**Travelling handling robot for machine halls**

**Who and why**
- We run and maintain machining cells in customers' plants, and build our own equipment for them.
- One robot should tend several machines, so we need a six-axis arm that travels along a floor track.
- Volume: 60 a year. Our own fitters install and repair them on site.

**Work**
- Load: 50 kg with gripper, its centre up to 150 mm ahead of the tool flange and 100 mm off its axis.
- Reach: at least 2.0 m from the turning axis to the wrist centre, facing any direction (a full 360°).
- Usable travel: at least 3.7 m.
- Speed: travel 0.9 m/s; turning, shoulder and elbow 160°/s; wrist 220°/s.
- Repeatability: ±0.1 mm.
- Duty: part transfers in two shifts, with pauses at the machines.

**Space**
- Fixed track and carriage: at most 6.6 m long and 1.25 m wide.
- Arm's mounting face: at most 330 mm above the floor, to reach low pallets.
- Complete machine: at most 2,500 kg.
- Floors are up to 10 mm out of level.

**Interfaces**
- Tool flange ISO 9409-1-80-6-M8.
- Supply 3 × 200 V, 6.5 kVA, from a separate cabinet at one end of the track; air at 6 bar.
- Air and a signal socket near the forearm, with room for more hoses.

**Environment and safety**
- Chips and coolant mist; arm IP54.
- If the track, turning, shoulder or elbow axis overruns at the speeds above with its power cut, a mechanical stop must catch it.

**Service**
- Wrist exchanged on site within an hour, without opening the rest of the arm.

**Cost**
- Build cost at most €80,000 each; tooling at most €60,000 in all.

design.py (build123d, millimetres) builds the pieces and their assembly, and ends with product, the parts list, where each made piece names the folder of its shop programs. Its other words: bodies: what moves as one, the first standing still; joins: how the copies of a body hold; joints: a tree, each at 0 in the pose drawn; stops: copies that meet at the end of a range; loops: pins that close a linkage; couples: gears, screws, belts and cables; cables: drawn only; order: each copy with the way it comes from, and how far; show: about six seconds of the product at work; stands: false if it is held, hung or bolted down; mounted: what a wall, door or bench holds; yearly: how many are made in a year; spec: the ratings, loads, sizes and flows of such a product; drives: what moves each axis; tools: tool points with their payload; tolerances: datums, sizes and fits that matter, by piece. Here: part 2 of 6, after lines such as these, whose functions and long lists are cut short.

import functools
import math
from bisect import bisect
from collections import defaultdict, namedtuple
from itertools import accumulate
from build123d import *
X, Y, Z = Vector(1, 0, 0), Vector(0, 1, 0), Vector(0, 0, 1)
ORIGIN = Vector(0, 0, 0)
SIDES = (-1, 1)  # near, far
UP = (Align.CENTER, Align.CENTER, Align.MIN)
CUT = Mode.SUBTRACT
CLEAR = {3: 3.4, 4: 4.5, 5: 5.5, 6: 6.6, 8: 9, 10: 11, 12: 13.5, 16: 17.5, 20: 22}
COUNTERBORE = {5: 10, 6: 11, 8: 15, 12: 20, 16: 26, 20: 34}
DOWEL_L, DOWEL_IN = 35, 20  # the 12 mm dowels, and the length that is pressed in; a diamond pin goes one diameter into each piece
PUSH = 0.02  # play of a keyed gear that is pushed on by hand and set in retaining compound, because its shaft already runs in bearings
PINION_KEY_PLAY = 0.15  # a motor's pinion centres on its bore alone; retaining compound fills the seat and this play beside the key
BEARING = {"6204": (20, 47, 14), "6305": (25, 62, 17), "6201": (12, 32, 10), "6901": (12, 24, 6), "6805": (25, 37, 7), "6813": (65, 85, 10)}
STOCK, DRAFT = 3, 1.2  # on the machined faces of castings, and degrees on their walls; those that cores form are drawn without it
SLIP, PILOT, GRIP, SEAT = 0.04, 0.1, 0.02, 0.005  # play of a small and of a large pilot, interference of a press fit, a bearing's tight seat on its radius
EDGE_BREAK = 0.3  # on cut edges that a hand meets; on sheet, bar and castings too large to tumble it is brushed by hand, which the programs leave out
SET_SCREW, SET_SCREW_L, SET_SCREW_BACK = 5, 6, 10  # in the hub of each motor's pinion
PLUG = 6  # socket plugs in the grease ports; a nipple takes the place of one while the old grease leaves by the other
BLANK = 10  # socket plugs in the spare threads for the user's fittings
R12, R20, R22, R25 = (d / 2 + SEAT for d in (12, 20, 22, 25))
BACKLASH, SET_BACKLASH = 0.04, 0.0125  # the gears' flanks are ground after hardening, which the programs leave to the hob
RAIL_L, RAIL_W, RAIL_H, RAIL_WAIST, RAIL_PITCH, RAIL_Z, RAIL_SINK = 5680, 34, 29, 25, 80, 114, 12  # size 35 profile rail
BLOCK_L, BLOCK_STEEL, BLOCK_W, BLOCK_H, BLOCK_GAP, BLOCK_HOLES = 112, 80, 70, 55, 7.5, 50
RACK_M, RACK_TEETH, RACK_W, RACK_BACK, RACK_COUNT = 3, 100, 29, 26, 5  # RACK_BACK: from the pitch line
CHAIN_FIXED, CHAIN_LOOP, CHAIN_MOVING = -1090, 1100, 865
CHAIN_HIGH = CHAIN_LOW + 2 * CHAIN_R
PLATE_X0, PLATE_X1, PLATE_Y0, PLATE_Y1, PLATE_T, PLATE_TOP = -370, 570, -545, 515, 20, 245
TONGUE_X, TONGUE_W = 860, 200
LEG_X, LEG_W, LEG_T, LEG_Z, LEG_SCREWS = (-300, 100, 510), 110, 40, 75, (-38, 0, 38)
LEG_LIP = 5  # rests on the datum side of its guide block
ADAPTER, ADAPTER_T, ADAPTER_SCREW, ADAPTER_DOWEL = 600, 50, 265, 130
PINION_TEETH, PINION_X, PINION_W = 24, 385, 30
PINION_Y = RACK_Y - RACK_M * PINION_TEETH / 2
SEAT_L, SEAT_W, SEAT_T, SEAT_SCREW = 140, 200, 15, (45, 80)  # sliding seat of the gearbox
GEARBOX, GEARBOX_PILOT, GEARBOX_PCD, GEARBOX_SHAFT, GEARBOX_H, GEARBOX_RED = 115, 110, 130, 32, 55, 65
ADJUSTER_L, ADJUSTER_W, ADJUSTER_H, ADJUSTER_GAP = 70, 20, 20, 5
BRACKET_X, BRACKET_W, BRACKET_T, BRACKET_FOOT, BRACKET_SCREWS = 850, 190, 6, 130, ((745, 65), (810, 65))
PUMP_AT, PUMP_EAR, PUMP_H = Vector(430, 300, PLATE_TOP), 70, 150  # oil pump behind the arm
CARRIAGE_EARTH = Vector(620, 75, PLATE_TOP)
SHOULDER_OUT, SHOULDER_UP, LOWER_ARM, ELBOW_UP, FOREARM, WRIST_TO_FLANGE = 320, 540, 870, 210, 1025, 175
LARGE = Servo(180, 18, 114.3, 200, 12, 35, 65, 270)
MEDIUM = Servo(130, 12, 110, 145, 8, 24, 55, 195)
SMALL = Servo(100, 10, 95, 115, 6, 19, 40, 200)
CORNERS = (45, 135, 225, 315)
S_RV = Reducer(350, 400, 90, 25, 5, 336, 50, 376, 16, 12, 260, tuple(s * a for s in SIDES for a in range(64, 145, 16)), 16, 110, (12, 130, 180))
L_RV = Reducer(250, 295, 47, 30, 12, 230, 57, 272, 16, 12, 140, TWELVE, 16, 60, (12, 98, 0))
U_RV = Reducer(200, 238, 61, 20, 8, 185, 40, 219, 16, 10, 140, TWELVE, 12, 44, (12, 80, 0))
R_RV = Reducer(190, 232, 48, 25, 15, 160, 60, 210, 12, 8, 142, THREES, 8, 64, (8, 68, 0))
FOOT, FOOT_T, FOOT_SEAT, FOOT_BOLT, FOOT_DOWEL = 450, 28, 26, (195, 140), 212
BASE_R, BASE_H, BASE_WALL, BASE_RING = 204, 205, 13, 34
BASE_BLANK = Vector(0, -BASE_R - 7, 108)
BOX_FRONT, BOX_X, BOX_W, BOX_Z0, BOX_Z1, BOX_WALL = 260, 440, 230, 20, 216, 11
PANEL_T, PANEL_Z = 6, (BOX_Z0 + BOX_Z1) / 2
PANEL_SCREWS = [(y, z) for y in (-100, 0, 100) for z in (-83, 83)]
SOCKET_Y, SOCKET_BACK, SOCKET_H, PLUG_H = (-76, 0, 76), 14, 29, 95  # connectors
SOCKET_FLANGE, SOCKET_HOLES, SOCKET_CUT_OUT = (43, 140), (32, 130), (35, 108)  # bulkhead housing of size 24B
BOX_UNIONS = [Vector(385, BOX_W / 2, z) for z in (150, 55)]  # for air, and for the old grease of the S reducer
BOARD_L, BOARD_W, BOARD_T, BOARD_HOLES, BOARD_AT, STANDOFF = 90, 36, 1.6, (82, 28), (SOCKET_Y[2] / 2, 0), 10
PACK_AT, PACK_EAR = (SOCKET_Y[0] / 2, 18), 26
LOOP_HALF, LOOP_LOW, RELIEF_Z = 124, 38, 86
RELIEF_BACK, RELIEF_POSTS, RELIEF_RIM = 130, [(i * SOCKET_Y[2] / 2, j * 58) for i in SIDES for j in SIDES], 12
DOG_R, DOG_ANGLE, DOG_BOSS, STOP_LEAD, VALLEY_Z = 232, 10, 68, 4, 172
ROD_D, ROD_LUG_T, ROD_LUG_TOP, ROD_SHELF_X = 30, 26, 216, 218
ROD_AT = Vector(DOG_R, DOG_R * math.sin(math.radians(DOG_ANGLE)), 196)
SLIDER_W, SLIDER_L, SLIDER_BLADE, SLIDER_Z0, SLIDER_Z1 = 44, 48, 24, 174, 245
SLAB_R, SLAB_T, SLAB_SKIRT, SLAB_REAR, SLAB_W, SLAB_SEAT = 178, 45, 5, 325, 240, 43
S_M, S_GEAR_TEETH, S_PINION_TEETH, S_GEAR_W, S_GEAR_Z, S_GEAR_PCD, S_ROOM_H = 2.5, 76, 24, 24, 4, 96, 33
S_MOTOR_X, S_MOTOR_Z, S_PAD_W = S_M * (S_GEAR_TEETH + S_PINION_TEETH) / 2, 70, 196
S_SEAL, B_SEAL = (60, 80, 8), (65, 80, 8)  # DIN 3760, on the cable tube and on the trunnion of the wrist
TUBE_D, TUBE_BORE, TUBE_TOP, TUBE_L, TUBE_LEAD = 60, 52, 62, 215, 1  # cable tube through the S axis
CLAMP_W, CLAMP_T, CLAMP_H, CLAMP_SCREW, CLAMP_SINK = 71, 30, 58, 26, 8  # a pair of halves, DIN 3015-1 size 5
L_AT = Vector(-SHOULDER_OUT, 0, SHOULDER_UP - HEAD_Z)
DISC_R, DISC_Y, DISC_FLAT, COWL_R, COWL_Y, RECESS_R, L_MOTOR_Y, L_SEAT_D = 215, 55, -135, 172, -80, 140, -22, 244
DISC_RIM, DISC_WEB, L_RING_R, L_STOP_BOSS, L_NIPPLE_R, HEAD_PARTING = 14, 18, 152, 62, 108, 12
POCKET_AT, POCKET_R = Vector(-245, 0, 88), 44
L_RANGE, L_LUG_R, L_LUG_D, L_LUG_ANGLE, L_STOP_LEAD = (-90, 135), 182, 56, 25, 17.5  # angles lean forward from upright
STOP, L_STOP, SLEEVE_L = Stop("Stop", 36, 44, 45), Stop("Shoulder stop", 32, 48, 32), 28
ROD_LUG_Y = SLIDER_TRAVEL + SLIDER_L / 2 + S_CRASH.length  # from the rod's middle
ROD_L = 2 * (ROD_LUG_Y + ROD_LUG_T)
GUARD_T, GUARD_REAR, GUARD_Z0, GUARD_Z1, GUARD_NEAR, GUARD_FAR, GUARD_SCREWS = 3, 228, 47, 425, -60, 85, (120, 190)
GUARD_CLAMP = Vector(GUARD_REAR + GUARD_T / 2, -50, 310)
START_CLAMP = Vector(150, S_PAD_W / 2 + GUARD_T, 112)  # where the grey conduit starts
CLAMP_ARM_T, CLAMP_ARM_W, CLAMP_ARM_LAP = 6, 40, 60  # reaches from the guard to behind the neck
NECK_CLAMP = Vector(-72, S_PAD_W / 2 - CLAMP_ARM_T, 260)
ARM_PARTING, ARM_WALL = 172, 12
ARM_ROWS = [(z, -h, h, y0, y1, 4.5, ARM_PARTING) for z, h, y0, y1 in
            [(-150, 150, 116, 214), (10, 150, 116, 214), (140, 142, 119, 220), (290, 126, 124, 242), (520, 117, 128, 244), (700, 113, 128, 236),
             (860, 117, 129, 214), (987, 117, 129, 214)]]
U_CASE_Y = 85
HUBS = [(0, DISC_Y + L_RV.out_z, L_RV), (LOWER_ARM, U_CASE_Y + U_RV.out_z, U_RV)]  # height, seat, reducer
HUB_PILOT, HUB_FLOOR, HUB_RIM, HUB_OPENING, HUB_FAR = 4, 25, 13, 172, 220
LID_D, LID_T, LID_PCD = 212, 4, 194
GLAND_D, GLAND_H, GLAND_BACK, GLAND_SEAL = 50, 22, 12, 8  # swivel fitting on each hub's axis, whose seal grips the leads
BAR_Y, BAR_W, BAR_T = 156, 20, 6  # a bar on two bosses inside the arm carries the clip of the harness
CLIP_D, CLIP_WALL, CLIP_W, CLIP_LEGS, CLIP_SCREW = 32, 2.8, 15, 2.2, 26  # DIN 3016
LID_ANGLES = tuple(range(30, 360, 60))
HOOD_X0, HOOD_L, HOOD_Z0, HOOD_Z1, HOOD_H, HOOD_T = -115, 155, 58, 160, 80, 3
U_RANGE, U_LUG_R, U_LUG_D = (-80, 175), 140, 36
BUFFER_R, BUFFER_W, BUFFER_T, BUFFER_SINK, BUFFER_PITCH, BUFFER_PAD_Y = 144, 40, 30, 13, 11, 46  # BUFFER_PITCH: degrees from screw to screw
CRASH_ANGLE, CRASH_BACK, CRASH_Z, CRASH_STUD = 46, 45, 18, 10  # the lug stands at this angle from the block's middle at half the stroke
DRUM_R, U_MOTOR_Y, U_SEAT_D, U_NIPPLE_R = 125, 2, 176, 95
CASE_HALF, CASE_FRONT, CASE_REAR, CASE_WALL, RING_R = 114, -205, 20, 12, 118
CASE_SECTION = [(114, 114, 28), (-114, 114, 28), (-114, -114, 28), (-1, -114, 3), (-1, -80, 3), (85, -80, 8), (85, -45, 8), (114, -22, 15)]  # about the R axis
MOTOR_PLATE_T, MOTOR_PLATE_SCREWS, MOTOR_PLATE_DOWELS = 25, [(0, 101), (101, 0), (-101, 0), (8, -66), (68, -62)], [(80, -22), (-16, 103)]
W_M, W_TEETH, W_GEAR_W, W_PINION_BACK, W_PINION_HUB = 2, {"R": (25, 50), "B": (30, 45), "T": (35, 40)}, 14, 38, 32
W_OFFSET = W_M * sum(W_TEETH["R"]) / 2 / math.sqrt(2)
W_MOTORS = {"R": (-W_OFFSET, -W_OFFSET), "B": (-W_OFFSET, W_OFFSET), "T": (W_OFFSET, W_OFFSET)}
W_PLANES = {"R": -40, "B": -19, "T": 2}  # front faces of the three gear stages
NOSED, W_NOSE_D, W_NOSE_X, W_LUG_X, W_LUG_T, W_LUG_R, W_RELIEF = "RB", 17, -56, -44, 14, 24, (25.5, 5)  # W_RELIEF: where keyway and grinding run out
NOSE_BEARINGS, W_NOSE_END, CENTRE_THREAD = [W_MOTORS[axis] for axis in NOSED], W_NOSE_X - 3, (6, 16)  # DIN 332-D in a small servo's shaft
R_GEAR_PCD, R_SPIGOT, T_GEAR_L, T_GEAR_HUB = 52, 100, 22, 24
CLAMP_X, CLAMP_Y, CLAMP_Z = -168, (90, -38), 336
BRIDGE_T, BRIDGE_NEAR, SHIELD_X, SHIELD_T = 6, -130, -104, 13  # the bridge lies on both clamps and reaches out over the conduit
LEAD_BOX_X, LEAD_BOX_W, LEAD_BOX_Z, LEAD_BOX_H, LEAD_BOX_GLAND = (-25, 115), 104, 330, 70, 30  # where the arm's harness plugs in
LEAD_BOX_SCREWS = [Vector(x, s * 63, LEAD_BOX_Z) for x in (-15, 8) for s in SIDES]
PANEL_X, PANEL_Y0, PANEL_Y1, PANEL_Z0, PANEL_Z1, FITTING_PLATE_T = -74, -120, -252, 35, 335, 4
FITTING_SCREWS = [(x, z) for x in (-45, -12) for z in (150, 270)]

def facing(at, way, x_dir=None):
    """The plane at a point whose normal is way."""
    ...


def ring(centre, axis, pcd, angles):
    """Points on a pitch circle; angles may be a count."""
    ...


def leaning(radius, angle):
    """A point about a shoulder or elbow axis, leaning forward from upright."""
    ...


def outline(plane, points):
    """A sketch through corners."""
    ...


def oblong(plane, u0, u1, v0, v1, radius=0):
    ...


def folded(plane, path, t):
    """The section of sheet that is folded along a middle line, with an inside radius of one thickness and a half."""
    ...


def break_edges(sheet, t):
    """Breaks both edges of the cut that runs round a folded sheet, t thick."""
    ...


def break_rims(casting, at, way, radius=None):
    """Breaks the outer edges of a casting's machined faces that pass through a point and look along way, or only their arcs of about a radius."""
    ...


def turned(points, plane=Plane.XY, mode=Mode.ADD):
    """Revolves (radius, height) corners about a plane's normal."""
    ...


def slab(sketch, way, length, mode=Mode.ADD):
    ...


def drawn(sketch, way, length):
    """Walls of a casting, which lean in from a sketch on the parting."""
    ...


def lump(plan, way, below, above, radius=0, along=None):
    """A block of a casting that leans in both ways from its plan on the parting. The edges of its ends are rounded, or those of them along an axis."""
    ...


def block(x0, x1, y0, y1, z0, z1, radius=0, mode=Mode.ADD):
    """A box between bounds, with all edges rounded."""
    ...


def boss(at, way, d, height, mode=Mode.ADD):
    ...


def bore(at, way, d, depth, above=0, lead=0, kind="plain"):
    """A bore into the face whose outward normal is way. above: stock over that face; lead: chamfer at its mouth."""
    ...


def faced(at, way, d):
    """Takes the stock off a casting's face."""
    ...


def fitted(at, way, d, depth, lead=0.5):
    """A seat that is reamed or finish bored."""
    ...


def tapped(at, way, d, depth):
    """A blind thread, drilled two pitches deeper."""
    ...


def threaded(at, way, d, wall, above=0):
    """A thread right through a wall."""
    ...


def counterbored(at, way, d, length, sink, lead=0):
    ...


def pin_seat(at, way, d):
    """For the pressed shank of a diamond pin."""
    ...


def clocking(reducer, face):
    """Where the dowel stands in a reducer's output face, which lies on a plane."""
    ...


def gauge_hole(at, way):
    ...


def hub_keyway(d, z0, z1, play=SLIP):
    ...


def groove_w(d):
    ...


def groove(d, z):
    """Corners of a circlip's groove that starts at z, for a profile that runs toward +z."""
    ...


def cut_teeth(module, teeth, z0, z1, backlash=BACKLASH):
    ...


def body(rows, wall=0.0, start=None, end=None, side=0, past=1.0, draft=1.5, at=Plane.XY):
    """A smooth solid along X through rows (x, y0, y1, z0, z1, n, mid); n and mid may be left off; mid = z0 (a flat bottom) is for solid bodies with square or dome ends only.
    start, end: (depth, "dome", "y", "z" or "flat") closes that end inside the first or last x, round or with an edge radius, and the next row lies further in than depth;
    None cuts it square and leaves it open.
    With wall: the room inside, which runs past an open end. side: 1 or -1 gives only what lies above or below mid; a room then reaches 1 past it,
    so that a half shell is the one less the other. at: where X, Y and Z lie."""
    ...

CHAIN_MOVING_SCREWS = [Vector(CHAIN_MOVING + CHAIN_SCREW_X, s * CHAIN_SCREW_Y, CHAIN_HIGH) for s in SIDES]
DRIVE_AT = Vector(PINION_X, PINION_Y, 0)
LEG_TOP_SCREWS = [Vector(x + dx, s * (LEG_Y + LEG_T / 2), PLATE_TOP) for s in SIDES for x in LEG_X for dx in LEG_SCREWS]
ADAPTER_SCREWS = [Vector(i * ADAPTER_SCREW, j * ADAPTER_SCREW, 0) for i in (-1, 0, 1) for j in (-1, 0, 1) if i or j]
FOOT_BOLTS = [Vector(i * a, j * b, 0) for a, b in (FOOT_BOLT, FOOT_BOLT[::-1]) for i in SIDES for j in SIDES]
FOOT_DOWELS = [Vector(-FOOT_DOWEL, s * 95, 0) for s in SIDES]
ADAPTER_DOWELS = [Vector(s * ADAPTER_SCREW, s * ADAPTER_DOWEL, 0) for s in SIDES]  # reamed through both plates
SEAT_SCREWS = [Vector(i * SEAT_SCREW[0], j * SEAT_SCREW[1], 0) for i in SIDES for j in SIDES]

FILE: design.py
ADJUSTER_AT = Vector(PINION_X, PINION_Y - SEAT_W / 2 - ADJUSTER_GAP - ADJUSTER_W / 2, PLATE_TOP)
ADJUSTER_SCREWS = [X * s * 23 for s in SIDES]
BRACKET_FEET = [Vector(x, s * y, PLATE_TOP) for x, y in BRACKET_SCREWS for s in SIDES]
PUMP_SCREWS = [PUMP_AT + X * s * PUMP_EAR for s in SIDES]


def make_carriage_plate():
    top = Z * PLATE_T
    flat = lambda points: [Vector(p.X, p.Y, PLATE_T) for p in points]
    with BuildPart() as plate:
        slab(outline(Plane.XY, [(PLATE_X0, PLATE_Y0, 5), (PLATE_X1, PLATE_Y0, 5), (PLATE_X1, -TONGUE_W / 2, 20), (TONGUE_X, -TONGUE_W / 2, 10),
                                (TONGUE_X, TONGUE_W / 2, 10), (PLATE_X1, TONGUE_W / 2, 20), (PLATE_X1, PLATE_Y1, 5), (PLATE_X0, PLATE_Y1, 5)]), Z,
             PLATE_T)
        bore(DRIVE_AT + top, Z, 96, PLATE_T)  # the pinion passes
        counterbored(flat(LEG_TOP_SCREWS), Z, 12, PLATE_T, 12, EDGE_BREAK)
        threaded(flat(ADAPTER_SCREWS), Z, 16, PLATE_T)
        fitted(flat(ADAPTER_DOWELS), Z, 12, PLATE_T)
        threaded(flat(DRIVE_AT + p for p in SEAT_SCREWS), Z, 10, PLATE_T)
        threaded(flat([CARRIAGE_EARTH]), Z, 6, PLATE_T)
        threaded(flat([*BRACKET_FEET, *PUMP_SCREWS, *(ADJUSTER_AT + p for p in ADJUSTER_SCREWS)]), Z, 8, PLATE_T)
    return plate.part


LEG_H, LEG_SEAT = PLATE_TOP - PLATE_T - LEG_Z, RAIL_Z + BLOCK_W / 2 - LEG_Z
BLOCK_SCREWS = [(i * BLOCK_HOLES / 2, j * BLOCK_HOLES / 2) for i in SIDES for j in SIDES]


def make_carriage_leg():
    """Stands on a guide block with its face y = 0 and carries the plate on its top."""
    with BuildPart() as leg:
        block(-LEG_W / 2, LEG_W / 2, 0, LEG_T, 0, LEG_H)
        block(-LEG_W / 2, LEG_W / 2, -LEG_LIP, 0, LEG_SEAT, LEG_H)
        counterbored([Vector(x, LEG_T, RAIL_Z - LEG_Z + z) for x, z in BLOCK_SCREWS], Y, 8, LEG_T, 10)
        tapped([Vector(x, LEG_T / 2, LEG_H) for x in LEG_SCREWS], Z, 12, 25)
    return leg.part


def make_adapter_plate():
    top = Z * ADAPTER_T
    with BuildPart() as plate:
        slab(oblong(Plane.XY, -ADAPTER / 2, ADAPTER / 2, -ADAPTER / 2, ADAPTER / 2, 10), Z, ADAPTER_T)
        counterbored([p + top for p in ADAPTER_SCREWS], Z, 16, ADAPTER_T, 18, EDGE_BREAK)
        threaded([p + top for p in FOOT_BOLTS], Z, 20, ADAPTER_T)
        fitted([p + top for p in FOOT_DOWELS], Z, 12, DOWEL_IN)
        fitted([p + top for p in ADAPTER_DOWELS], Z, 12 + SLIP, ADAPTER_T)
    return plate.part


def make_drive_seat():
    """Slides toward the rack under its four screws, to set the backlash."""
    top = Z * SEAT_T
    with BuildPart() as seat:
        slab(oblong(Plane.XY, -SEAT_L / 2, SEAT_L / 2, -SEAT_W / 2, SEAT_W / 2, 8), Z, SEAT_T)
        with BuildSketch():
            with Locations(*SEAT_SCREWS):
                SlotOverall(15, CLEAR[10], rotation=90)
        extrude(amount=SEAT_T, mode=CUT)
        fitted(top, Z, GEARBOX_PILOT + PILOT, SEAT_T, lead=1)
        counterbored(ring(ORIGIN, Z, GEARBOX_PCD, CORNERS), -Z, 8, SEAT_T, 9)
    return seat.part


def make_adjuster_block():
    with BuildPart() as adjuster:
        Box(ADJUSTER_L, ADJUSTER_W, ADJUSTER_H, align=UP)
        bore([p + Z * ADJUSTER_H for p in ADJUSTER_SCREWS], Z, CLEAR[8], ADJUSTER_H)
        threaded(Vector(0, -ADJUSTER_W / 2, ADJUSTER_H / 2), -Y, 10, ADJUSTER_W)
    return adjuster.part


def tip(module, teeth):
    return module * (teeth / 2 + 1)


TRACK_PINION = [(GEARBOX_SHAFT / 2 + 0.01, 0, -0.5), (tip(RACK_M, PINION_TEETH), 0, -1), (tip(RACK_M, PINION_TEETH), PINION_W, -1),
                (GEARBOX_SHAFT / 2 + 0.01, PINION_W, -0.5)]
PINION_WASHER = [(CLEAR[12] / 2, 0), (23, 0, -1), (23, 6, -0.5), (CLEAR[12] / 2, 6)]


def make_track_pinion():
    with BuildPart() as pinion:
        turned(TRACK_PINION)
        cut_teeth(RACK_M, PINION_TEETH, 0, PINION_W, SET_BACKLASH)
        hub_keyway(GEARBOX_SHAFT, 0, PINION_W)
    return pinion.part


def make_pinion_washer():
    with BuildPart() as washer:
        turned(PINION_WASHER)
    return washer.part


BRACKET_PATH = [(BRACKET_X - BRACKET_FOOT, PLATE_TOP + BRACKET_T / 2), (BRACKET_X, PLATE_TOP + BRACKET_T / 2),
                (BRACKET_X, CHAIN_HIGH - BRACKET_T / 2), (CHAIN_MOVING + 70, CHAIN_HIGH - BRACKET_T / 2)]
BRACKET_AT = Vector(BRACKET_X, 0, PLATE_TOP)


def make_chain_bracket():
    with BuildPart() as bracket:
        slab(folded(Plane.XZ.offset(-BRACKET_W / 2), [(x - BRACKET_X, z - PLATE_TOP) for x, z in BRACKET_PATH], BRACKET_T), -Y, BRACKET_W)
        bore([p - BRACKET_AT for p in BRACKET_FEET], -Z, CLEAR[8], BRACKET_T)
        bore([p - BRACKET_AT for p in CHAIN_MOVING_SCREWS], Z, CLEAR[10], BRACKET_T)
    return bracket.part


def make_bracket_gusset():
    with BuildPart() as gusset:
        slab(outline(Plane.XY, [(0, 0, -12), (0, 160), (-10, 160), (-110, 10), (-110, 0)]), Z, BRACKET_T)
    return gusset.part


# ================================================================ base
PANEL_AT = Vector(BOX_X, 0, PANEL_Z)


@functools.cache
def base_skin():
    with BuildPart() as base:
        add(lump(oblong(Plane.XY.offset(-STOCK), -FOOT / 2, FOOT / 2, -FOOT / 2, FOOT / 2, 50), Z, 0, FOOT_T + STOCK, 6))
        turned([(0, FOOT_T - 5), (BASE_R + 13, FOOT_T - 5), (BASE_R + 12, FOOT_T + 1), (BASE_R + 4, FOOT_T + 8, 10), (BASE_R, BASE_H + STOCK),
                (0, BASE_H + STOCK)])
        add(lump(oblong(Plane.XY.offset(10), -107, 107, -BASE_R - 9, BASE_R + 9, 18), Z, 0, 170, 12))  # flats on both sides
        block(120, 300, -BOX_W / 2 + 1, BOX_W / 2 - 1, BOX_Z0 + 1, VALLEY_Z, 12)
        slab(oblong(Plane.YZ.offset(BOX_FRONT), -BOX_W / 2, BOX_W / 2, BOX_Z0, BOX_Z1, 14), X, BOX_X + STOCK - BOX_FRONT)  # connector box
        far, under = ROD_AT.Y + ROD_L / 2, VALLEY_Z - ROD_LUG_T
        for x, top in ((ROD_SHELF_X, VALLEY_Z), (BOX_FRONT, ROD_LUG_TOP)):  # a shelf and a wall tie the far lug to the box
            block(x, BOX_FRONT + ROD_LUG_T, BOX_W / 2 - 15, far, under, top)
        for side in SIDES:  # lugs for the stop rod
            block(ROD_AT.X - SLIDER_W / 2, BOX_FRONT + 6, ROD_AT.Y + side * ROD_LUG_Y, ROD_AT.Y + side * ROD_L / 2, VALLEY_Z - 8, ROD_LUG_TOP)
    return base.part


@functools.cache
def cast_base():
    inner, bore_r = BASE_R - BASE_WALL, S_RV.body / 2 - STOCK
    with BuildPart() as base:
        add(base_skin())
        turned([(0, -STOCK), (170, -STOCK), (170, FOOT_T - 6, 5), (inner, FOOT_T + 12, 10), (inner, BASE_H - BASE_RING - 12, 10),
                (bore_r, BASE_H - BASE_RING, 5), (bore_r, BASE_H + STOCK), (0, BASE_H + STOCK)], mode=CUT)
        block(-93, 93, -BASE_R + 6, BASE_R - 6, 44, BASE_H - BASE_RING, 10, CUT)
        block(120, 320, BOX_WALL - BOX_W / 2 + 1, BOX_W / 2 - BOX_WALL - 1, BOX_Z0 + BOX_WALL + 1, 160, 8, CUT)
        block(BOX_FRONT + BOX_WALL, BOX_X - 18, BOX_WALL - BOX_W / 2, BOX_W / 2 - BOX_WALL, BOX_Z0 + BOX_WALL, BOX_Z1 - BOX_WALL, 8, CUT)
        slab(oblong(Plane.YZ.offset(BOX_X - 30), -100, 100, PANEL_Z - 73, PANEL_Z + 73, 10), X, 40, CUT)
    return base.part


def make_base():
    top = Z * BASE_H
    with BuildPart() as base:
        add(cast_base())
        faced(ORIGIN, -Z, 2 * FOOT)  # foot face
        bore(top, Z, 2 * BASE_R + 10, 0, STOCK)
        fitted(top, Z, S_RV.body + PILOT, BASE_RING + 8, lead=1.5)
        tapped(ring(top, Z, S_RV.pcd, S_RV.count), Z, S_RV.screw, 23)
        bore([p + Z * FOOT_SEAT for p in FOOT_BOLTS], Z, COUNTERBORE[20], 0, 6)
        bore([p + Z * FOOT_SEAT for p in FOOT_BOLTS], Z, CLEAR[20], FOOT_SEAT)
        fitted(FOOT_DOWELS, -Z, 12 + PILOT, 17)
        faced(PANEL_AT, X, 2 * BOX_W)
        tapped([PANEL_AT + Vector(0, y, z) for y, z in PANEL_SCREWS], X, 6, 12)
        bore(BOX_UNIONS, Y, 16.5, BOX_WALL)
        threaded(BASE_BLANK, -Y, BLANK, BASE_WALL, above=1)
        for side in SIDES:
            fitted(ROD_AT + Y * side * ROD_L / 2, Y * side, ROD_D, ROD_LUG_T)
        gauge_hole(Vector(0, BASE_R + 6, 155), Y)
        break_rims(base, top, Z)
        break_rims(base, PANEL_AT, X)
    return base.part


SLIDER_HALF = [(SLIDER_L / 2, SLIDER_Z0), (SLIDER_L / 2, ROD_LUG_TOP), (SLIDER_BLADE / 2, ROD_LUG_TOP), (SLIDER_BLADE / 2, SLIDER_Z1)]


def make_stop_slider():
    """The dog meets its blade and passes over its shoulders."""
    with BuildPart() as slider:
        slab(outline(Plane.YZ.offset(-SLIDER_W / 2), [(s * y, z - ROD_AT.Z) for s in SIDES for y, z in SLIDER_HALF[::s]]), X, SLIDER_W)
        fitted(Y * SLIDER_L / 2, Y, ROD_D + PILOT, SLIDER_L)
    return slider.part


SOCKET_EARS = [Vector(i * SOCKET_HOLES[0] / 2, j * SOCKET_HOLES[1] / 2) for i in SIDES for j in SIDES]
SOCKET_SCREWS = [(y + p.X, p.Y) for y in SOCKET_Y for p in SOCKET_EARS]
BOARD_SCREWS = [(BOARD_AT[0] + i * BOARD_HOLES[1] / 2, BOARD_AT[1] + j * BOARD_HOLES[0] / 2) for i in SIDES for j in SIDES]
PACK_SCREWS = [(PACK_AT[0], PACK_AT[1] + s * PACK_EAR) for s in SIDES]


def make_connector_panel():
    at = lambda points: [Vector(u, v, PANEL_T) for u, v in points]
    with BuildPart() as panel:
        with BuildSketch():
            RectangleRounded(BOX_W - 4, BOX_Z1 - BOX_Z0 - 4, 12)
            with Locations(*[(y, 0) for y in SOCKET_Y]):
                RectangleRounded(*SOCKET_CUT_OUT, 3, mode=CUT)
        extrude(amount=PANEL_T)
        bore(at(PANEL_SCREWS), Z, CLEAR[6], PANEL_T)
        threaded(at(SOCKET_SCREWS + PACK_SCREWS), Z, 4, PANEL_T)
        threaded(at(BOARD_SCREWS), Z, 3, PANEL_T)
        threaded(at(RELIEF_POSTS), Z, 6, PANEL_T)
    return panel.part


def make_relief_plate():
    """Stands behind the connector panel, and keeps the harness' pull and twist off the contacts."""
    with BuildPart() as plate:
        with BuildSketch():
            RectangleRounded(*[2 * (half + RELIEF_RIM) for half in RELIEF_POSTS[-1]], RELIEF_RIM)
        extrude(amount=PANEL_T)
        bore([Vector(u, v, PANEL_T) for u, v in RELIEF_POSTS], Z, CLEAR[6], PANEL_T)
        bore(Vector(0, RELIEF_Z - PANEL_Z, PANEL_T), Z, TUBE_BORE, PANEL_T)
    return plate.part


def make_battery_board():
    """Shares the lithium pack among the seven encoders"""
    with BuildPart() as board:
        with BuildSketch():
            Rectangle(BOARD_L, BOARD_W)
            with GridLocations(*BOARD_HOLES, 2, 2):
                Circle(1.6, mode=CUT)
        extrude(amount=BOARD_T)
    return board.part


# ================================================================ turning head
S_MOTOR_AT = Vector(S_MOTOR_X, 0, S_MOTOR_Z)
L_STOPS = [L_AT + leaning(L_LUG_R, L_LUG_ANGLE + end + s * L_STOP_LEAD) + Y * DISC_Y for s, end in zip(SIDES, L_RANGE)]
GUARD_SPOTS = [Vector(x, s * S_PAD_W / 2, S_MOTOR_Z - 13) for s in SIDES for x in GUARD_SCREWS]
SLAB_PLANS = [[(0, -SLAB_W / 2, 25), (SLAB_REAR, -SLAB_W / 2, 25), (SLAB_REAR, SLAB_W / 2, 25), (0, SLAB_W / 2, 25)],
              [(-80, -148, 20), (-80, 148, 20), (-228, 48, 20), (-228, -62, 20)],
              [(105, -170, 8), (225, -170, 8), (225, -100, 8), (105, -100, 8)]]  # tail, nose, and the pad on the near side
TRANSPORT_TAPS = [Vector(SLAB_REAR - 35, s * 80, SLAB_T) for s in SIDES]
# The grease rooms of S, L and U have two nipples each; one is unscrewed to let the old grease out
HEAD_NIPPLES = [Vector(-60, -55, SLAB_T), Vector(-85, 0, SLAB_T)]
DOG_AT = ring(-Z * SLAB_SKIRT, Z, 2 * DOG_R, [180 + DOG_ANGLE])[0]
L_NIPPLES = [L_AT + Vector(s * L_NIPPLE_R, L_MOTOR_Y, 0) for s in SIDES]
U_NIPPLES = ring(Y * (U_MOTOR_Y - STOCK), Y, 2 * U_NIPPLE_R, (30, 210))


def teardrop(radius, toe, heel, y):
    """A disc about the L axis that runs down to the slab between x = toe and x = heel."""
    foot = Vector(toe - L_AT.X, -SLAB_SKIRT - L_AT.Z)
    angle = math.atan2(foot.Y, foot.X) - math.acos(radius / foot.length)
    with BuildSketch(Plane.XZ.offset(-y)) as shape:
        with Locations((L_AT.X, L_AT.Z)):
            Circle(radius)
        Polygon((L_AT.X + radius * math.cos(angle), L_AT.Z + radius * math.sin(angle)), (toe, -SLAB_SKIRT), (heel, -SLAB_SKIRT), (heel, L_AT.Z),
                align=None)
        with Locations((heel, 0)):
            Rectangle(200, 2000, align=(Align.MIN, Align.CENTER), mode=CUT)
    return shape.sketch


def disc_hollow(y):
    """The far side is hollowed round the reducer's ring"""
    return teardrop(DISC_R - DISC_RIM, -235, DISC_FLAT - DISC_RIM, y) & oblong(Plane.XZ.offset(-y), -600, 0, SLAB_T, 600)


def disc_bosses():
    """For the reducer and the stop pins."""
    with BuildPart() as bosses:
        for centre, r in [(L_AT + Y * DISC_Y, L_RING_R), *[(stop, L_STOP_BOSS / 2) for stop in L_STOPS]]:
            turned([(0, HEAD_PARTING - DISC_Y), (r + 1, HEAD_PARTING - DISC_Y), (r, STOCK), (0, STOCK)], facing(centre, Y))
    return bosses.part


@functools.cache
def head_skin():
    with BuildPart() as disc:
        drawn(teardrop(DISC_R, -250, DISC_FLAT, HEAD_PARTING), -Y, HEAD_PARTING)
        fillet(disc.edges().group_by(Axis.Y)[0], 10)
        drawn(teardrop(DISC_R, -250, DISC_FLAT, HEAD_PARTING), Y, DISC_Y - HEAD_PARTING)
        add(disc_bosses())
    with BuildPart() as head:
        turned([(0, -SLAB_SKIRT), (SLAB_R, -SLAB_SKIRT), (SLAB_R, SLAB_T, 8), (0, SLAB_T)])
        for plan in SLAB_PLANS:
            with BuildPart() as wing:
                slab(outline(Plane.XY.offset(-SLAB_SKIRT), plan), Z, SLAB_T + SLAB_SKIRT)
                fillet(wing.edges().group_by(Axis.Z)[-1], 6)
            add(wing.part)
        add(disc.part)
        add(lump(teardrop(COWL_R, -235, L_AT.X + COWL_R, 5), Y, 5 - COWL_Y, 0, 12))  # cowl
        slab(oblong(Plane.XY.offset(SLAB_T - 5), S_MOTOR_X - LARGE.frame / 2, S_MOTOR_X + S_PAD_W / 2, -S_PAD_W / 2, S_PAD_W / 2, 8), Z,
             S_MOTOR_Z + STOCK - SLAB_T + 5)
        turned([(0, SLAB_T - 5), (52, SLAB_T - 5), (43, TUBE_TOP, 5), (0, TUBE_TOP)])
        turned([(0, 0), (DOG_BOSS / 2, 0, 3), (DOG_BOSS / 2 + 2, SLAB_T), (0, SLAB_T)], facing(DOG_AT, Z))  # seat of the dog
    return head.part


@functools.cache
def cast_head():
    with BuildPart() as head:
        add(head_skin())
        slab(disc_hollow(DISC_WEB), Y, DISC_Y, CUT)
        add(disc_bosses())
        # the motor's recess, the reducer's room and the pocket under the recess
        turned([(0, COWL_Y - 1), (RECESS_R + 3, COWL_Y - 1), (RECESS_R - 2, L_MOTOR_Y - STOCK, 8), (LARGE.pilot / 2 - STOCK, L_MOTOR_Y - STOCK),
                (LARGE.pilot / 2 - STOCK, 6), (L_RV.body / 2 - STOCK, 6),
                (L_RV.body / 2 - STOCK, DISC_Y + STOCK), (0, DISC_Y + STOCK)], facing(L_AT, Y), CUT)
        turned([(0, COWL_Y - 1), (POCKET_R, COWL_Y - 1), (35, 0, 15), (0, 0)], facing(POCKET_AT, Y), CUT)
        # cores in the neck and in the motor's pad
        slab(outline(Plane.XZ.offset(-DISC_WEB), [(-164, SLAB_T + 2, 8), (-164, 240, 8), (-218, 158, 12), (-187, 108), (-187, SLAB_T + 2, 8)]), -Y,
             DISC_WEB - COWL_Y - 16, CUT)
        boss(L_STOPS[1] + Y * STOCK, -Y, L_STOP.pin - 2 * STOCK, DISC_Y + STOCK - COWL_Y - 16, CUT)
        for side in SIDES:
            slab(oblong(Plane.XY.offset(16), 132, 178, side * 62, side * 84, 10), Z, S_MOTOR_Z, CUT)
        # gear room, cable way and the hollow under the tail
        turned([(0, -SLAB_SKIRT), (S_RV.out_d / 2 - STOCK, -SLAB_SKIRT), (S_RV.out_d / 2 - STOCK, -STOCK), (105, -STOCK), (103, S_ROOM_H, 4),
                (TUBE_D / 2 - STOCK, S_ROOM_H), (TUBE_D / 2 - STOCK, TUBE_TOP), (0, TUBE_TOP)], mode=CUT)
        boss(Vector(S_MOTOR_X, 0, -SLAB_SKIRT), Z, 76, 100, CUT)
        block(195, SLAB_REAR - 14, 14 - SLAB_W / 2, SLAB_W / 2 - 14, -30, SLAB_T - 14, 12, CUT)
    return head.part


def make_head():
    case = L_AT + Y * DISC_Y
    motor = L_AT + Y * L_MOTOR_Y
    bolts = ring(Z * SLAB_SEAT, Z, S_RV.out_pcd, S_RV.out_angles)
    with BuildPart() as head:
        add(cast_head())
        fitted(-Z * SLAB_SKIRT, -Z, S_RV.out_d + SLIP, SLAB_SKIRT, lead=1)
        pin_seat(clocking(S_RV, Plane.XY), -Z, S_RV.dowel[0])
        fitted(DOG_AT, -Z, STOP.pin, STOP.deep, lead=1)
        fitted(Z * S_ROOM_H, -Z, TUBE_D, TUBE_TOP - S_ROOM_H, lead=0)  # bored with the reducer's seat; the motor's pilot is set off from it
        turned([(0, -TUBE_LEAD), (TUBE_D / 2, -TUBE_LEAD), (TUBE_D / 2 + TUBE_LEAD, 0), (0, 0)], Plane.XY.offset(TUBE_TOP), CUT)
        bore(bolts, Z, COUNTERBORE[16], 0, 6)
        bore(bolts, Z, CLEAR[16], SLAB_SEAT)
        block(20, 240, -110, 110, S_MOTOR_Z, S_MOTOR_Z + STOCK, mode=CUT)
        fitted(S_MOTOR_AT, Z, LARGE.pilot + SLIP, 5, lead=1)
        tapped(ring(S_MOTOR_AT, Z, LARGE.pcd, CORNERS), Z, LARGE.screw, 20)
        threaded(HEAD_NIPPLES, Z, 6, 14)
        threaded(TRANSPORT_TAPS, Z, 8, 14)  # for a transport bracket
        bore(case, Y, 2 * L_RING_R + 4, 0, STOCK)
        bore(L_STOPS, Y, L_STOP_BOSS + 4, 0, STOCK)
        fitted(case, Y, L_RV.body + SLIP, L_RV.rear + 2, lead=1.5)
        fitted(case - Y * (L_RV.rear + 2), Y, LARGE.pilot + PILOT, DISC_Y - L_RV.rear - 2 - L_MOTOR_Y + STOCK, lead=0)  # the motor's pilot, bored with the reducer's
        tapped(ring(case, Y, L_RV.pcd, L_RV.count), Y, L_RV.screw, 23)
        fitted(L_STOPS, Y, L_STOP.pin, L_STOP.deep, lead=1)
        bore(motor, -Y, L_SEAT_D, 0, STOCK + 1)
        tapped(ring(motor, Y, LARGE.pcd, CORNERS), -Y, LARGE.screw, 20)
        threaded(L_NIPPLES, -Y, 6, DISC_Y - L_RV.rear - 2 - L_MOTOR_Y)
        for side in SIDES:
            tapped([p for p in GUARD_SPOTS if p.Y * side > 0], Y * side, 8, 15)
        gauge_hole(Vector(0, SLAB_R, 16), Y)
        gauge_hole(L_AT + Vector(-DISC_R, 35, 0), -X)
        break_rims(head, case, Y, L_RING_R)
        break_rims(head, S_MOTOR_AT, Z)
    return head.part


S_INPUT_END = 3  # the reducer's input shaft stands this deep in the centre gear
CENTRE_GEAR = [(S_RV.input_d / 2 + SLIP / 2, 0, -0.5), (tip(S_M, S_GEAR_TEETH), 0, -1), (tip(S_M, S_GEAR_TEETH), S_GEAR_W, -1),
               (S_SEAL[1] / 2, S_GEAR_W, -1),
               (S_SEAL[1] / 2, S_GEAR_W - S_SEAL[2] - 1), (33, S_GEAR_W - S_SEAL[2] - 1), (33, S_INPUT_END),
               (S_RV.input_d / 2 + SLIP / 2, S_INPUT_END)]
S_PINION_L, S_PINION_HUB = 52, 52
S_PINION = [(LARGE.shaft / 2 + 0.01, 0, -0.5), (tip(S_M, S_PINION_TEETH), 0, -1), (tip(S_M, S_PINION_TEETH), S_GEAR_W, -1),
            (S_PINION_HUB / 2, S_GEAR_W), (S_PINION_HUB / 2, S_PINION_L, -1), (LARGE.shaft / 2 + 0.01, S_PINION_L, -1)]

CABLE_TUBE = [(TUBE_BORE / 2, 0, -1.5), (TUBE_D / 2, 0, -2), (TUBE_D / 2, TUBE_L - 32), (TUBE_D / 2 + 0.03, TUBE_L - 31), (TUBE_D / 2 + 0.03, TUBE_L),
              (32, TUBE_L), (32, TUBE_L + 4, -0.5), (TUBE_BORE / 2, TUBE_L + 4, -1.5)]


def make_centre_gear():
    with BuildPart() as gear:
        turned(CENTRE_GEAR)
        cut_teeth(S_M, S_GEAR_TEETH, 0, S_GEAR_W)
        counterbored(ring(Z * S_GEAR_W, Z, S_GEAR_PCD, 6), Z, 6, S_GEAR_W, 7)
    return gear.part


def make_s_pinion():
    with BuildPart() as pinion:
        turned(S_PINION)
        cut_teeth(S_M, S_PINION_TEETH, 0, S_GEAR_W)
        hub_keyway(LARGE.shaft, 0, S_PINION_L, PINION_KEY_PLAY)
        threaded(Vector(-S_PINION_HUB / 2, 0, S_PINION_L - SET_SCREW_BACK), -X, SET_SCREW, (S_PINION_HUB - LARGE.shaft) / 2 + 1)
    return pinion.part


def make_cable_tube():
    with BuildPart() as tube:
        turned(CABLE_TUBE)
    return tube.part


def stop_pin_profile(stop):
    r, head = stop.pin / 2 + GRIP, stop.pin / 2 + 2
    return [(0, -stop.deep), (r, -stop.deep, -1), (r, SLEEVE_L), (head, SLEEVE_L), (head, SLEEVE_L + 2, -0.5), (0, SLEEVE_L + 2)]


def make_stop_pin(stop=STOP):
    """Its head keeps the sleeve on."""
    with BuildPart() as pin:
        turned(stop_pin_profile(stop))
    return pin.part


GUARD_Y = S_PAD_W / 2 + GUARD_T / 2
GUARD_PATH = [(GUARD_NEAR, -GUARD_Y), (GUARD_REAR, -GUARD_Y), (GUARD_REAR, GUARD_Y), (GUARD_FAR, GUARD_Y)]
GUARD_CLAMP_SCREWS = [GUARD_CLAMP + Y * s * CLAMP_SCREW for s in SIDES]
START_CLAMP_SCREWS = [START_CLAMP + Z * s * CLAMP_SCREW for s in SIDES]
CLAMP_ARM_SCREWS = [Vector(GUARD_FAR + CLAMP_ARM_LAP * share, S_PAD_W / 2 + GUARD_T, NECK_CLAMP.Z) for share in (0.2, 0.8)]


def make_motor_guard():
    with BuildPart() as guard:
        slab(folded(Plane.XY.offset(GUARD_Z0), GUARD_PATH, GUARD_T), Z, GUARD_Z1 - GUARD_Z0)
        side = Plane.XZ.offset(-SLAB_W / 2)
        slab(outline(side, [(-70, 40), (85, 40), (85, 66), (-70, 66)]), -Y, SLAB_W, CUT)  # clears the head's bolts
        slab(outline(side, [(-70, 330), (15, GUARD_Z1), (120, GUARD_Z1), (135, GUARD_Z1 - 28), (240, GUARD_Z1 - 28), (240, 440), (-70, 440)]), -Y,
             SLAB_W, CUT)
        break_edges(guard, GUARD_T)
        for s in SIDES:
            bore([p for p in GUARD_SPOTS if p.Y * s > 0], -Y * s, CLEAR[8], GUARD_T)
        bore(GUARD_CLAMP_SCREWS, X, CLEAR[6], GUARD_T)
        bore(START_CLAMP_SCREWS + CLAMP_ARM_SCREWS, Y, CLEAR[6], GUARD_T)
    return guard.part


def make_clamp_arm():
    """Its origin lies under the middle of the clamp."""
    with BuildPart() as arm:
        slab(oblong(Plane.XY, -CLAMP_W / 2, GUARD_FAR + CLAMP_ARM_LAP - NECK_CLAMP.X, -CLAMP_ARM_W / 2, CLAMP_ARM_W / 2, 5), Z, CLAMP_ARM_T)
        threaded([Vector(x, 0, CLAMP_ARM_T) for x in (-CLAMP_SCREW, CLAMP_SCREW, *[p.X - NECK_CLAMP.X for p in CLAMP_ARM_SCREWS])], Z, 6, CLAMP_ARM_T)
    return arm.part


# ================================================================ lower arm
ARM_PLANE = Plane(ORIGIN, Z, Y)
ARM_ENDS = dict(start=(150, "z"), end=(117, "z"), at=ARM_PLANE)
ARM_LUGS = [leaning(L_LUG_R, L_LUG_ANGLE) + Y * (DISC_Y + 10), Vector(0, U_CASE_Y + 5, LOWER_ARM - U_LUG_R)]  # the first meets the stop pins, the second the crash elements
FRONT_BOSS, FRONT_PADS = Vector(-119, ARM_PARTING, 770), [Vector(-141, 234, 262), Vector(-127, 236, 705)]  # for the user's brackets
FRONT_PAD_W = 40
OPEN_RIM = 360, 265  # degrees over which each hub's far rim stands clear of the arm's body
PAD_SCREWS = [Vector(s * 45, 122, 350) for s in SIDES]


@functools.cache
def lower_arm_skin():
    with BuildPart() as skin:
        add(body(ARM_ROWS, **ARM_ENDS))
        for z, seat, reducer in HUBS:
            near = reducer.out_d / 2 + HUB_RIM
            turned([(0, seat - HUB_PILOT), (near, seat - HUB_PILOT, 3), (near + 2, ARM_PARTING - 8), (0, ARM_PARTING - 8)], facing(Z * z, Y))
            turned([(0, ARM_PARTING - 10), (LID_D / 2 + 2.5, ARM_PARTING - 10), (LID_D / 2 + 1, HUB_FAR + STOCK), (0, HUB_FAR + STOCK)],
                   facing(Z * z, Y))
        for lug, d, flare in zip(ARM_LUGS, (L_LUG_D, U_LUG_D), (5, 1.5)):
            turned([(0, 0), (d / 2, 0, 4), (d / 2 + flare, 140 - lug.Y), (0, 140 - lug.Y)], facing(lug, Y))
        turned([(0, -1), (22, 0, 3), (25, 18), (0, 18)], facing(FRONT_BOSS, X))
        for pad in FRONT_PADS:
            add(lump(oblong(Plane.XZ.offset(-ARM_PARTING), pad.X, pad.X + FRONT_PAD_W, pad.Z - 45, pad.Z + 45, 8), Y, 10, pad.Y - ARM_PARTING, 5))
        for seat in PAD_SCREWS:
            turned([(0, 0), (12, 0, 2), (14, 14), (0, 14)], facing(seat, Y))
        turned([(0, 123), (62, 123, 2), (66, 138), (0, 138)], facing(Z * 455, Y))  # round pad on the near face
        for z in (260, 690):  # pads for the user's fittings on the far face
            turned([(0, 225), (44, 225), (40, 252, 4), (0, 252)], facing(Vector(-45, 0, z), Y))
    return skin.part


@functools.cache
def lower_arm_room():
    with BuildPart() as room:
        add(body(ARM_ROWS, ARM_WALL, **ARM_ENDS))
        for z, seat, reducer in HUBS:
            floor = seat + HUB_FLOOR + STOCK
            turned([(0, 100), (reducer.out_d / 2 + 4, 100), (HUB_OPENING / 2 + 4, floor), (0, floor)], facing(Z * z, Y), CUT)
            turned([(0, HUB_FAR - 20), (LID_D / 2 - 2, HUB_FAR - 20), (LID_D / 2 + 4, 250), (0, 250)], facing(Z * z, Y), CUT)
            boss(Vector(0, floor, z), Y, HUB_OPENING, HUB_FAR + STOCK - floor)
        for seat in PAD_SCREWS:
            turned([(0, 0), (11, 0), (9, BAR_Y - seat.Y), (0, BAR_Y - seat.Y)], facing(seat, Y), CUT)
    return room.part


@functools.cache
def cast_lower_arm():
    with BuildPart() as arm:
        add(lower_arm_skin())
        add(lower_arm_room(), mode=CUT)
    return arm.part


def make_lower_arm():
    with BuildPart() as arm:
        add(cast_lower_arm())
        for z, seat, reducer in HUBS:
            fitted(Vector(0, seat - HUB_PILOT, z), -Y, reducer.out_d + PILOT, HUB_PILOT, lead=1)
            pin_seat(clocking(reducer, facing(Vector(0, seat, z), Y)), -Y, reducer.dowel[0])
            floor = Vector(0, seat + HUB_FLOOR, z)
            bore(floor, Y, HUB_OPENING - 2, 0, STOCK)
            bore(ring(floor, Y, reducer.out_pcd, reducer.out_angles), Y, CLEAR[reducer.out_screw], HUB_FLOOR)
            bore(Vector(0, HUB_FAR, z), Y, LID_D + 6, 0, STOCK + 12)
            tapped(ring(Vector(0, HUB_FAR, z), Y, LID_PCD, LID_ANGLES), Y, 6, 12)
        bore(PAD_SCREWS, -Y, CLEAR[6], BAR_Y - PAD_SCREWS[0].Y)
        gauge_hole(Vector(ARM_ROWS[1][1], ARM_PARTING, 0), -X)
        gauge_hole(Vector(ARM_ROWS[-1][2], ARM_PARTING, LOWER_ARM), X)
        for (z, _, _), arc in zip(HUBS, OPEN_RIM):  # the rims round the lids are broken
            axis, rim = Axis((0, HUB_FAR, z), Y), LID_D / 2 + 1
            start = Z.rotate(Axis.Y, -arc / 2)
            corner = [(rim - EDGE_BREAK, 0), (rim + EDGE_BREAK, -2 * EDGE_BREAK), (rim + EDGE_BREAK, 0)]
            revolve(outline(Plane(axis.position, start, start.cross(Y)), corner), axis, arc, mode=CUT)
    return arm.part


def make_harness_bar():
    with BuildPart() as bar:
        with BuildSketch():
            SlotCenterToCenter(2 * PAD_SCREWS[1].X, BAR_W)
        extrude(amount=BAR_T)
        threaded([Vector(x, 0, BAR_T) for x in (CLIP_SCREW, *[p.X for p in PAD_SCREWS])], Z, 6, BAR_T)
    return bar.part


def make_hub_lid():
    with BuildPart() as lid:
        Cylinder(LID_D / 2, LID_T, align=UP)
        bore(Z * LID_T, Z, GLAND_D + 0.5, LID_T)
        bore(ring(Z * LID_T, Z, LID_PCD, LID_ANGLES), Z, CLEAR[6], LID_T)
    return lid.part


HOOD_PATH = [(0, HOOD_Z0), (HOOD_H, HOOD_Z0), (HOOD_H, HOOD_Z1), (6, HOOD_Z1)]


def make_harness_hood():
    with BuildPart() as hood:
        slab(folded(Plane.YZ.offset(HOOD_X0), HOOD_PATH, HOOD_T), X, HOOD_L)
        bore(Vector(0, HOOD_H + HOOD_T / 2, LID_PCD / 2), Y, 14, HOOD_T)  # for the driver
    return hood.part


# ================================================================ elbow
R_CENTRE = Z * ELBOW_UP
BUFFER_PLANE = Plane(Y * U_CASE_Y, leaning(1, sum(U_RANGE) / 2), Y)
BUFFER_SPOTS = ring(ORIGIN, Z, 2 * BUFFER_R, [(i - 2.5) * BUFFER_PITCH for i in range(6)])  # its seat is faced round these; the inner four take screws
BUFFER_SCREWS = BUFFER_SPOTS[1:-1]
CRASH_SEATS = [Plane(Vector(U_LUG_R, -s * CRASH_BACK, CRASH_Z).rotate(Axis.Z, s * CRASH_ANGLE), Z, (Y * s).rotate(Axis.Z, s * CRASH_ANGLE)) for s in SIDES]
CLAMP_SPOTS = [Vector(CLAMP_X + s * CLAMP_SCREW, y, CLAMP_Z) for y in CLAMP_Y for s in SIDES]
ELBOW_NIPPLE, ELBOW_DRAIN, ELBOW_BLANK = Vector(-80, 0, ELBOW_UP + CASE_HALF), Vector(-120, -CASE_HALF, 130), Vector(SHIELD_X, -89, 27)
U_MOTOR_TAPS = ring(Y * U_MOTOR_Y, Y, MEDIUM.pcd, CORNERS)
GREASE_WAYS = ring(R_CENTRE + X * (CASE_FRONT + R_RV.rear + 3), X, 146, (15, 75, 135, 195, 235))  # from the gear room to the R reducer
GEAR_ROOM = [(94, 94, 40), (-92, 92, 38), (-92, -92, 38), (-16, -92, 30), (-14, -56, 8), (56, -56, 15), (56, 8, 10), (94, 12, 28)]


def across(x):
    """The plane square to the R axis."""
    return facing(R_CENTRE + X * x, X)


def on_plate(x, points):
    return [R_CENTRE + Vector(x, y, z) for y, z in points]


def buffer_plan(margin=0):
    """An arc about the U axis that ends at the seats of the crash elements."""
    with BuildSketch() as plan:
        Circle(BUFFER_R + BUFFER_W / 2 + margin)
        Circle(BUFFER_R - BUFFER_W / 2 - 2 * margin, mode=CUT)
        apex = X * (CRASH_BACK - margin) / math.sin(math.radians(CRASH_ANGLE))
        Polygon(apex, *ring(apex, Z, 4 * BUFFER_R, (-CRASH_ANGLE, CRASH_ANGLE)), align=None, mode=Mode.INTERSECT)
    return plan.sketch


@functools.cache
def elbow_skin():
    with BuildPart() as case:
        slab(outline(across(-150), CASE_SECTION), X, 150 + CASE_REAR + STOCK)
    with BuildPart() as elbow:
        add(case.part)
        turned([(0, CASE_FRONT - STOCK), (RING_R, CASE_FRONT - STOCK), (RING_R + 2, -150, 20), (100, -132), (0, -132)], across(0))
        turned([(0, U_MOTOR_Y - STOCK), (DRUM_R - 2, U_MOTOR_Y - STOCK, 8), (DRUM_R, U_CASE_Y + STOCK), (0, U_CASE_Y + STOCK)], facing(ORIGIN, Y))
        slab(outline(Plane.XZ.offset(-U_MOTOR_Y + STOCK - 3), [(-185, 125), (-132, 30, 40), (-132, -52, 10), (-60, -52), (15, 60), (15, 140), (-140, 140)]),
             Y, 72)  # web under the gear case
        slab(BUFFER_PLANE.offset(STOCK) * buffer_plan(3), -Y, U_CASE_Y + STOCK - BUFFER_PAD_Y)
        block(-142, -100, -14, 60, -58, -40, 5)  # lip
        block(SHIELD_X, SHIELD_X + SHIELD_T, -112, 14, -38, 120, 4)  # shield before the U motor
        block(CASE_FRONT + 4, CASE_FRONT + 20, 70, CASE_HALF, 122, 146, 4)  # lug under the ring
        block(CLAMP_X - 36, CLAMP_X + 38, CLAMP_Y[1] - 20, CLAMP_Y[0] + 19, ELBOW_UP + 45, CLAMP_Z, 5)
        block(LEAD_BOX_X[0], CASE_REAR - 2, -74, 74, LEAD_BOX_Z - 14, LEAD_BOX_Z, 2)
        block(-62, 6, PANEL_Y0, -100, 132, 288, 5)  # pad for the fitting plate
        block(-125, -15, 100, RING_R + 2, 205, 295, 5)  # pad on the far side
    return elbow.part


@functools.cache
def cast_elbow():
    half = CASE_HALF - CASE_WALL
    with BuildPart() as elbow:
        add(elbow_skin())
        slab(oblong(Plane.XZ.offset(CASE_HALF), -130, -110, ELBOW_UP - 40, ELBOW_UP + 40, 4), Y, 3, CUT)  # recess in the near side
        # cores in the web, behind the seat of the buffer block, and under the clamp
        web = U_MOTOR_Y + CASE_WALL
        slab(outline(Plane.XZ.offset(-web), [(-150, 88, 5), (-121, 36, 5), (-95, 86, 60), (-30, 120, 3), (-30, 150), (-130, 150), (-130, 98, 8)]), Y, BUFFER_PAD_Y - web, CUT)
        slab(outline(across(CLAMP_X - 22), [(68, 109, 5), (68, 88, 5), (106, 52), (125, 52), (125, 109)]), X, 44, CUT)
        # gear room and the rooms of both reducers
        slab(outline(across(-135), [(half, half, 18), (-half, half, 18), (-half, -half, 18), (-14, -half, 10), (-14, -67, 5), (72, -67, 10),
                                    (72, -38, 10), (half, -15, 10)]), X, 130, CUT)
        slab(outline(across(-10), GEAR_ROOM), X, 40, CUT)
        for u, v in NOSE_BEARINGS:  # lugs in two corners
            lug = [(W_OFFSET - W_LUG_R, W_OFFSET - W_LUG_R, W_LUG_R), (half + 2, W_OFFSET - W_LUG_R), (half + 2, half + 2, 18), (W_OFFSET - W_LUG_R, half + 2)]
            slab(outline(across(W_LUG_X), [(math.copysign(y, u), math.copysign(z, v), *r) for y, z, *r in lug]), -X, W_LUG_T)
        boss(on_plate(W_LUG_X, NOSE_BEARINGS), -X, BEARING["6201"][1] - 2 * STOCK, W_LUG_T, CUT)
        turned([(0, CASE_FRONT - STOCK), (R_RV.body / 2 - STOCK, CASE_FRONT - STOCK), (R_RV.body / 2 - STOCK, CASE_FRONT + R_RV.rear + 3),
                (60, CASE_FRONT + R_RV.rear + 3), (60, -125), (0, -125)], across(0), CUT)
        floor, pilot = U_CASE_Y - U_RV.rear - 2, MEDIUM.pilot / 2 - STOCK
        turned([(0, -10), (pilot, -10), (pilot, floor), (U_RV.body / 2 - STOCK, floor), (U_RV.body / 2 - STOCK, U_CASE_Y + STOCK), (0, U_CASE_Y + STOCK)],
               facing(ORIGIN, Y), CUT)
    return elbow.part


def make_elbow():
    case, front, motor, floor = Y * U_CASE_Y, R_CENTRE + X * CASE_FRONT, Y * U_MOTOR_Y, U_CASE_Y - U_RV.rear - 2 - U_MOTOR_Y
    with BuildPart() as elbow:
        add(cast_elbow())
        bore(case, Y, 2 * DRUM_R + 2, 0, STOCK)
        bore([BUFFER_PLANE.from_local_coords(p) for p in BUFFER_SPOTS], Y, BUFFER_W + 18, 0, STOCK)
        fitted(case, Y, U_RV.body + SLIP, U_RV.rear + 2, lead=1.5)
        fitted(case - Y * (U_RV.rear + 2), Y, MEDIUM.pilot + SLIP, floor + STOCK, lead=0)  # the motor's pilot, bored with the reducer's
        tapped(ring(case, Y, U_RV.pcd, U_RV.count), Y, U_RV.screw, 23)
        tapped([BUFFER_PLANE.from_local_coords(p) for p in BUFFER_SCREWS], Y, 12, 31)
        bore(motor, -Y, U_SEAT_D, 0, STOCK)
        threaded(U_MOTOR_TAPS, -Y, MEDIUM.screw, floor, above=STOCK)
        threaded(U_NIPPLES, -Y, 6, floor + STOCK)
        bore(front, -X, 2 * RING_R + 10, 0, STOCK)
        fitted(front, -X, R_RV.body + SLIP, R_RV.rear + 3, lead=1.5)
        tapped(ring(front, X, R_RV.pcd, R_RV.count), -X, R_RV.screw, 17)
        bore(GREASE_WAYS, -X, 9, 20)
        slab(outline(across(CASE_REAR), CASE_SECTION), X, STOCK, CUT)
        tapped(on_plate(CASE_REAR, MOTOR_PLATE_SCREWS), X, 8, 16)
        fitted(on_plate(CASE_REAR, MOTOR_PLATE_DOWELS), X, 6, 11)
        fitted(on_plate(W_LUG_X, NOSE_BEARINGS), X, BEARING["6201"][1], W_LUG_T, lead=1)
        tapped(CLAMP_SPOTS, Z, 6, 13)
        tapped([Vector(x, PANEL_Y0, z) for x, z in FITTING_SCREWS], -Y, 6, 11)
        threaded(ELBOW_NIPPLE, Z, 6, CASE_WALL)
        threaded(ELBOW_DRAIN, -Y, PLUG, CASE_WALL)
        threaded(ELBOW_BLANK, -X, BLANK, SHIELD_T)
        tapped(LEAD_BOX_SCREWS, Z, 6, 11)
        gauge_hole(Vector(DRUM_R - 1, 45, 0), X)
        gauge_hole(R_CENTRE + Vector(CASE_FRONT + 30, RING_R + 1, 0), Y)
        break_rims(elbow, front, -X)
        for radius in (DRUM_R, BUFFER_R + BUFFER_W / 2 + STOCK):
            break_rims(elbow, case, Y, radius)
        web = elbow.edges().filter_by(facing(motor, Y)).filter_by_position(Axis.Y, U_MOTOR_Y - 0.1, U_MOTOR_Y + 0.1)
        chamfer(web.filter_by(lambda edge: (edge @ 0.5).X < -DRUM_R).sort_by(Axis.Z)[:3], EDGE_BREAK)
    return elbow.part


def make_clamp_bridge():
    with BuildPart() as bridge:
        slab(oblong(Plane.XY, -CLAMP_W / 2, CLAMP_W / 2, BRIDGE_NEAR, CLAMP_Y[0] + CLAMP_T / 2, 5), Z, BRIDGE_T)
        bore([Vector(p.X - CLAMP_X, p.Y, BRIDGE_T) for p in CLAMP_SPOTS], Z, CLEAR[6], BRIDGE_T)
    return bridge.part


def make_buffer_block():
    with BuildPart() as buffer:
        slab(buffer_plan(), Z, BUFFER_T)
        counterbored([p + Z * BUFFER_T for p in BUFFER_SCREWS], Z, 12, BUFFER_T, BUFFER_SINK)
        for seat in CRASH_SEATS:
            tapped(seat.origin, seat.z_dir, 8, CRASH_STUD + 2)
    return buffer.part


T_REAR_BEARING = W_PLANES["T"] + T_GEAR_L + groove_w(12)
FLOAT = 0.5  # behind the rear bearing of the T shaft, whose front end meets the T stub


def make_motor_plate():
    """Closes the gear room with its face z = 0 and carries the three wrist motors."""
    top = lambda points: [Vector(u, v, MOTOR_PLATE_T) for u, v in points]
    motors = top(W_MOTORS.values())
    with BuildPart() as plate:
        slab(outline(Plane.XY, MOTOR_PLATE), Z, MOTOR_PLATE_T)
        fitted([Vector(u, v, 0) for u, v in W_MOTORS.values()], -Z, SMALL.pilot + SLIP, MOTOR_PLATE_T)  # right through, in one setting with the dowel holes
        tapped([p for m in motors for p in ring(m, Z, SMALL.pcd, CORNERS)], Z, SMALL.screw, 12)
        counterbored(top(MOTOR_PLATE_SCREWS), Z, 8, MOTOR_PLATE_T, 9)
        fitted([Vector(u, v, 0) for u, v in MOTOR_PLATE_DOWELS], -Z, 6 + SLIP, 11)
        bore(ORIGIN, -Z, T_GEAR_HUB + 12, T_REAR_BEARING - CASE_REAR)
        fitted(Z * (T_REAR_BEARING - CASE_REAR), -Z, BEARING["6901"][1], BEARING["6901"][2] + FLOAT)
    return plate.part


MOTOR_PLATE = [(u - 2 * (u == U_MOTOR_Y - STOCK), v, max(r, 9) if r < 20 else 24) for u, v, r in CASE_SECTION]  # clear of the U drum


W_SHAFT_END = CASE_REAR + MOTOR_PLATE_T - SMALL.shaft_l
W_PINION_BORE = SMALL.shaft + PUSH


def wrist_pinion_profile(axis):
    length, floor, seat, end = (x - W_PLANES[axis] for x in (W_PINION_BACK, W_SHAFT_END, W_NOSE_X, W_NOSE_END))
    r, hole, shoulder = tip(W_M, W_TEETH[axis][0]), W_PINION_BORE / 2, seat + BEARING["6201"][2]
    wheel = [(r, 0, -0.5), (r, W_GEAR_W, -0.5), (W_PINION_HUB / 2, W_GEAR_W), (W_PINION_HUB / 2, length, -0.5), (hole, length, -1)]
    if axis not in NOSED:
        return [(hole, 0, -0.5), *wheel]
    return [(0, end), (R12, end, -0.5), *groove(12, seat - groove_w(12)), (R12, shoulder), (W_NOSE_D / 2, shoulder), (W_NOSE_D / 2, 0), *wheel,
            (hole, floor), (0, floor)]


def make_wrist_pinion(axis):
    length, floor = W_PINION_BACK - W_PLANES[axis], W_SHAFT_END - W_PLANES[axis]
    with BuildPart() as pinion:
        turned(wrist_pinion_profile(axis))
        cut_teeth(W_M, W_TEETH[axis][0], 0, W_GEAR_W)
        hub_keyway(SMALL.shaft, floor + W_RELIEF[1] if axis in NOSED else 0, length, PINION_KEY_PLAY)
        if axis in NOSED:
            boss(Z * floor, Z, *W_RELIEF, CUT)
            boss(Z * floor, -Z, CLEAR[CENTRE_THREAD[0]], W_SHAFT_END - W_NOSE_END, CUT)
        else:
            threaded(Vector(-W_PINION_HUB / 2, 0, length - SET_SCREW_BACK), -X, SET_SCREW, (W_PINION_HUB - SMALL.shaft) / 2 + 1)
    return pinion.part


def make_r_pinion():
    return make_wrist_pinion("R")


def make_b_pinion():
    return make_wrist_pinion("B")


def make_t_pinion():
    return make_wrist_pinion("T")


R_TIP, B_TIP, T_TIP = (tip(W_M, W_TEETH[axis][1]) for axis in "RBT")
R_GEAR_SEAT, R_GEAR_LIP = 3, 33  # the B tube's bearing lies between the reducer's input and this lip, and locates the tube
R_GEAR_FLOOR = R_GEAR_SEAT + BEARING["6805"][2] + 2 * PILOT
B_GEAR_HUB = W_PLANES["B"] - W_PLANES["R"] - R_GEAR_SEAT - BEARING["6805"][2]
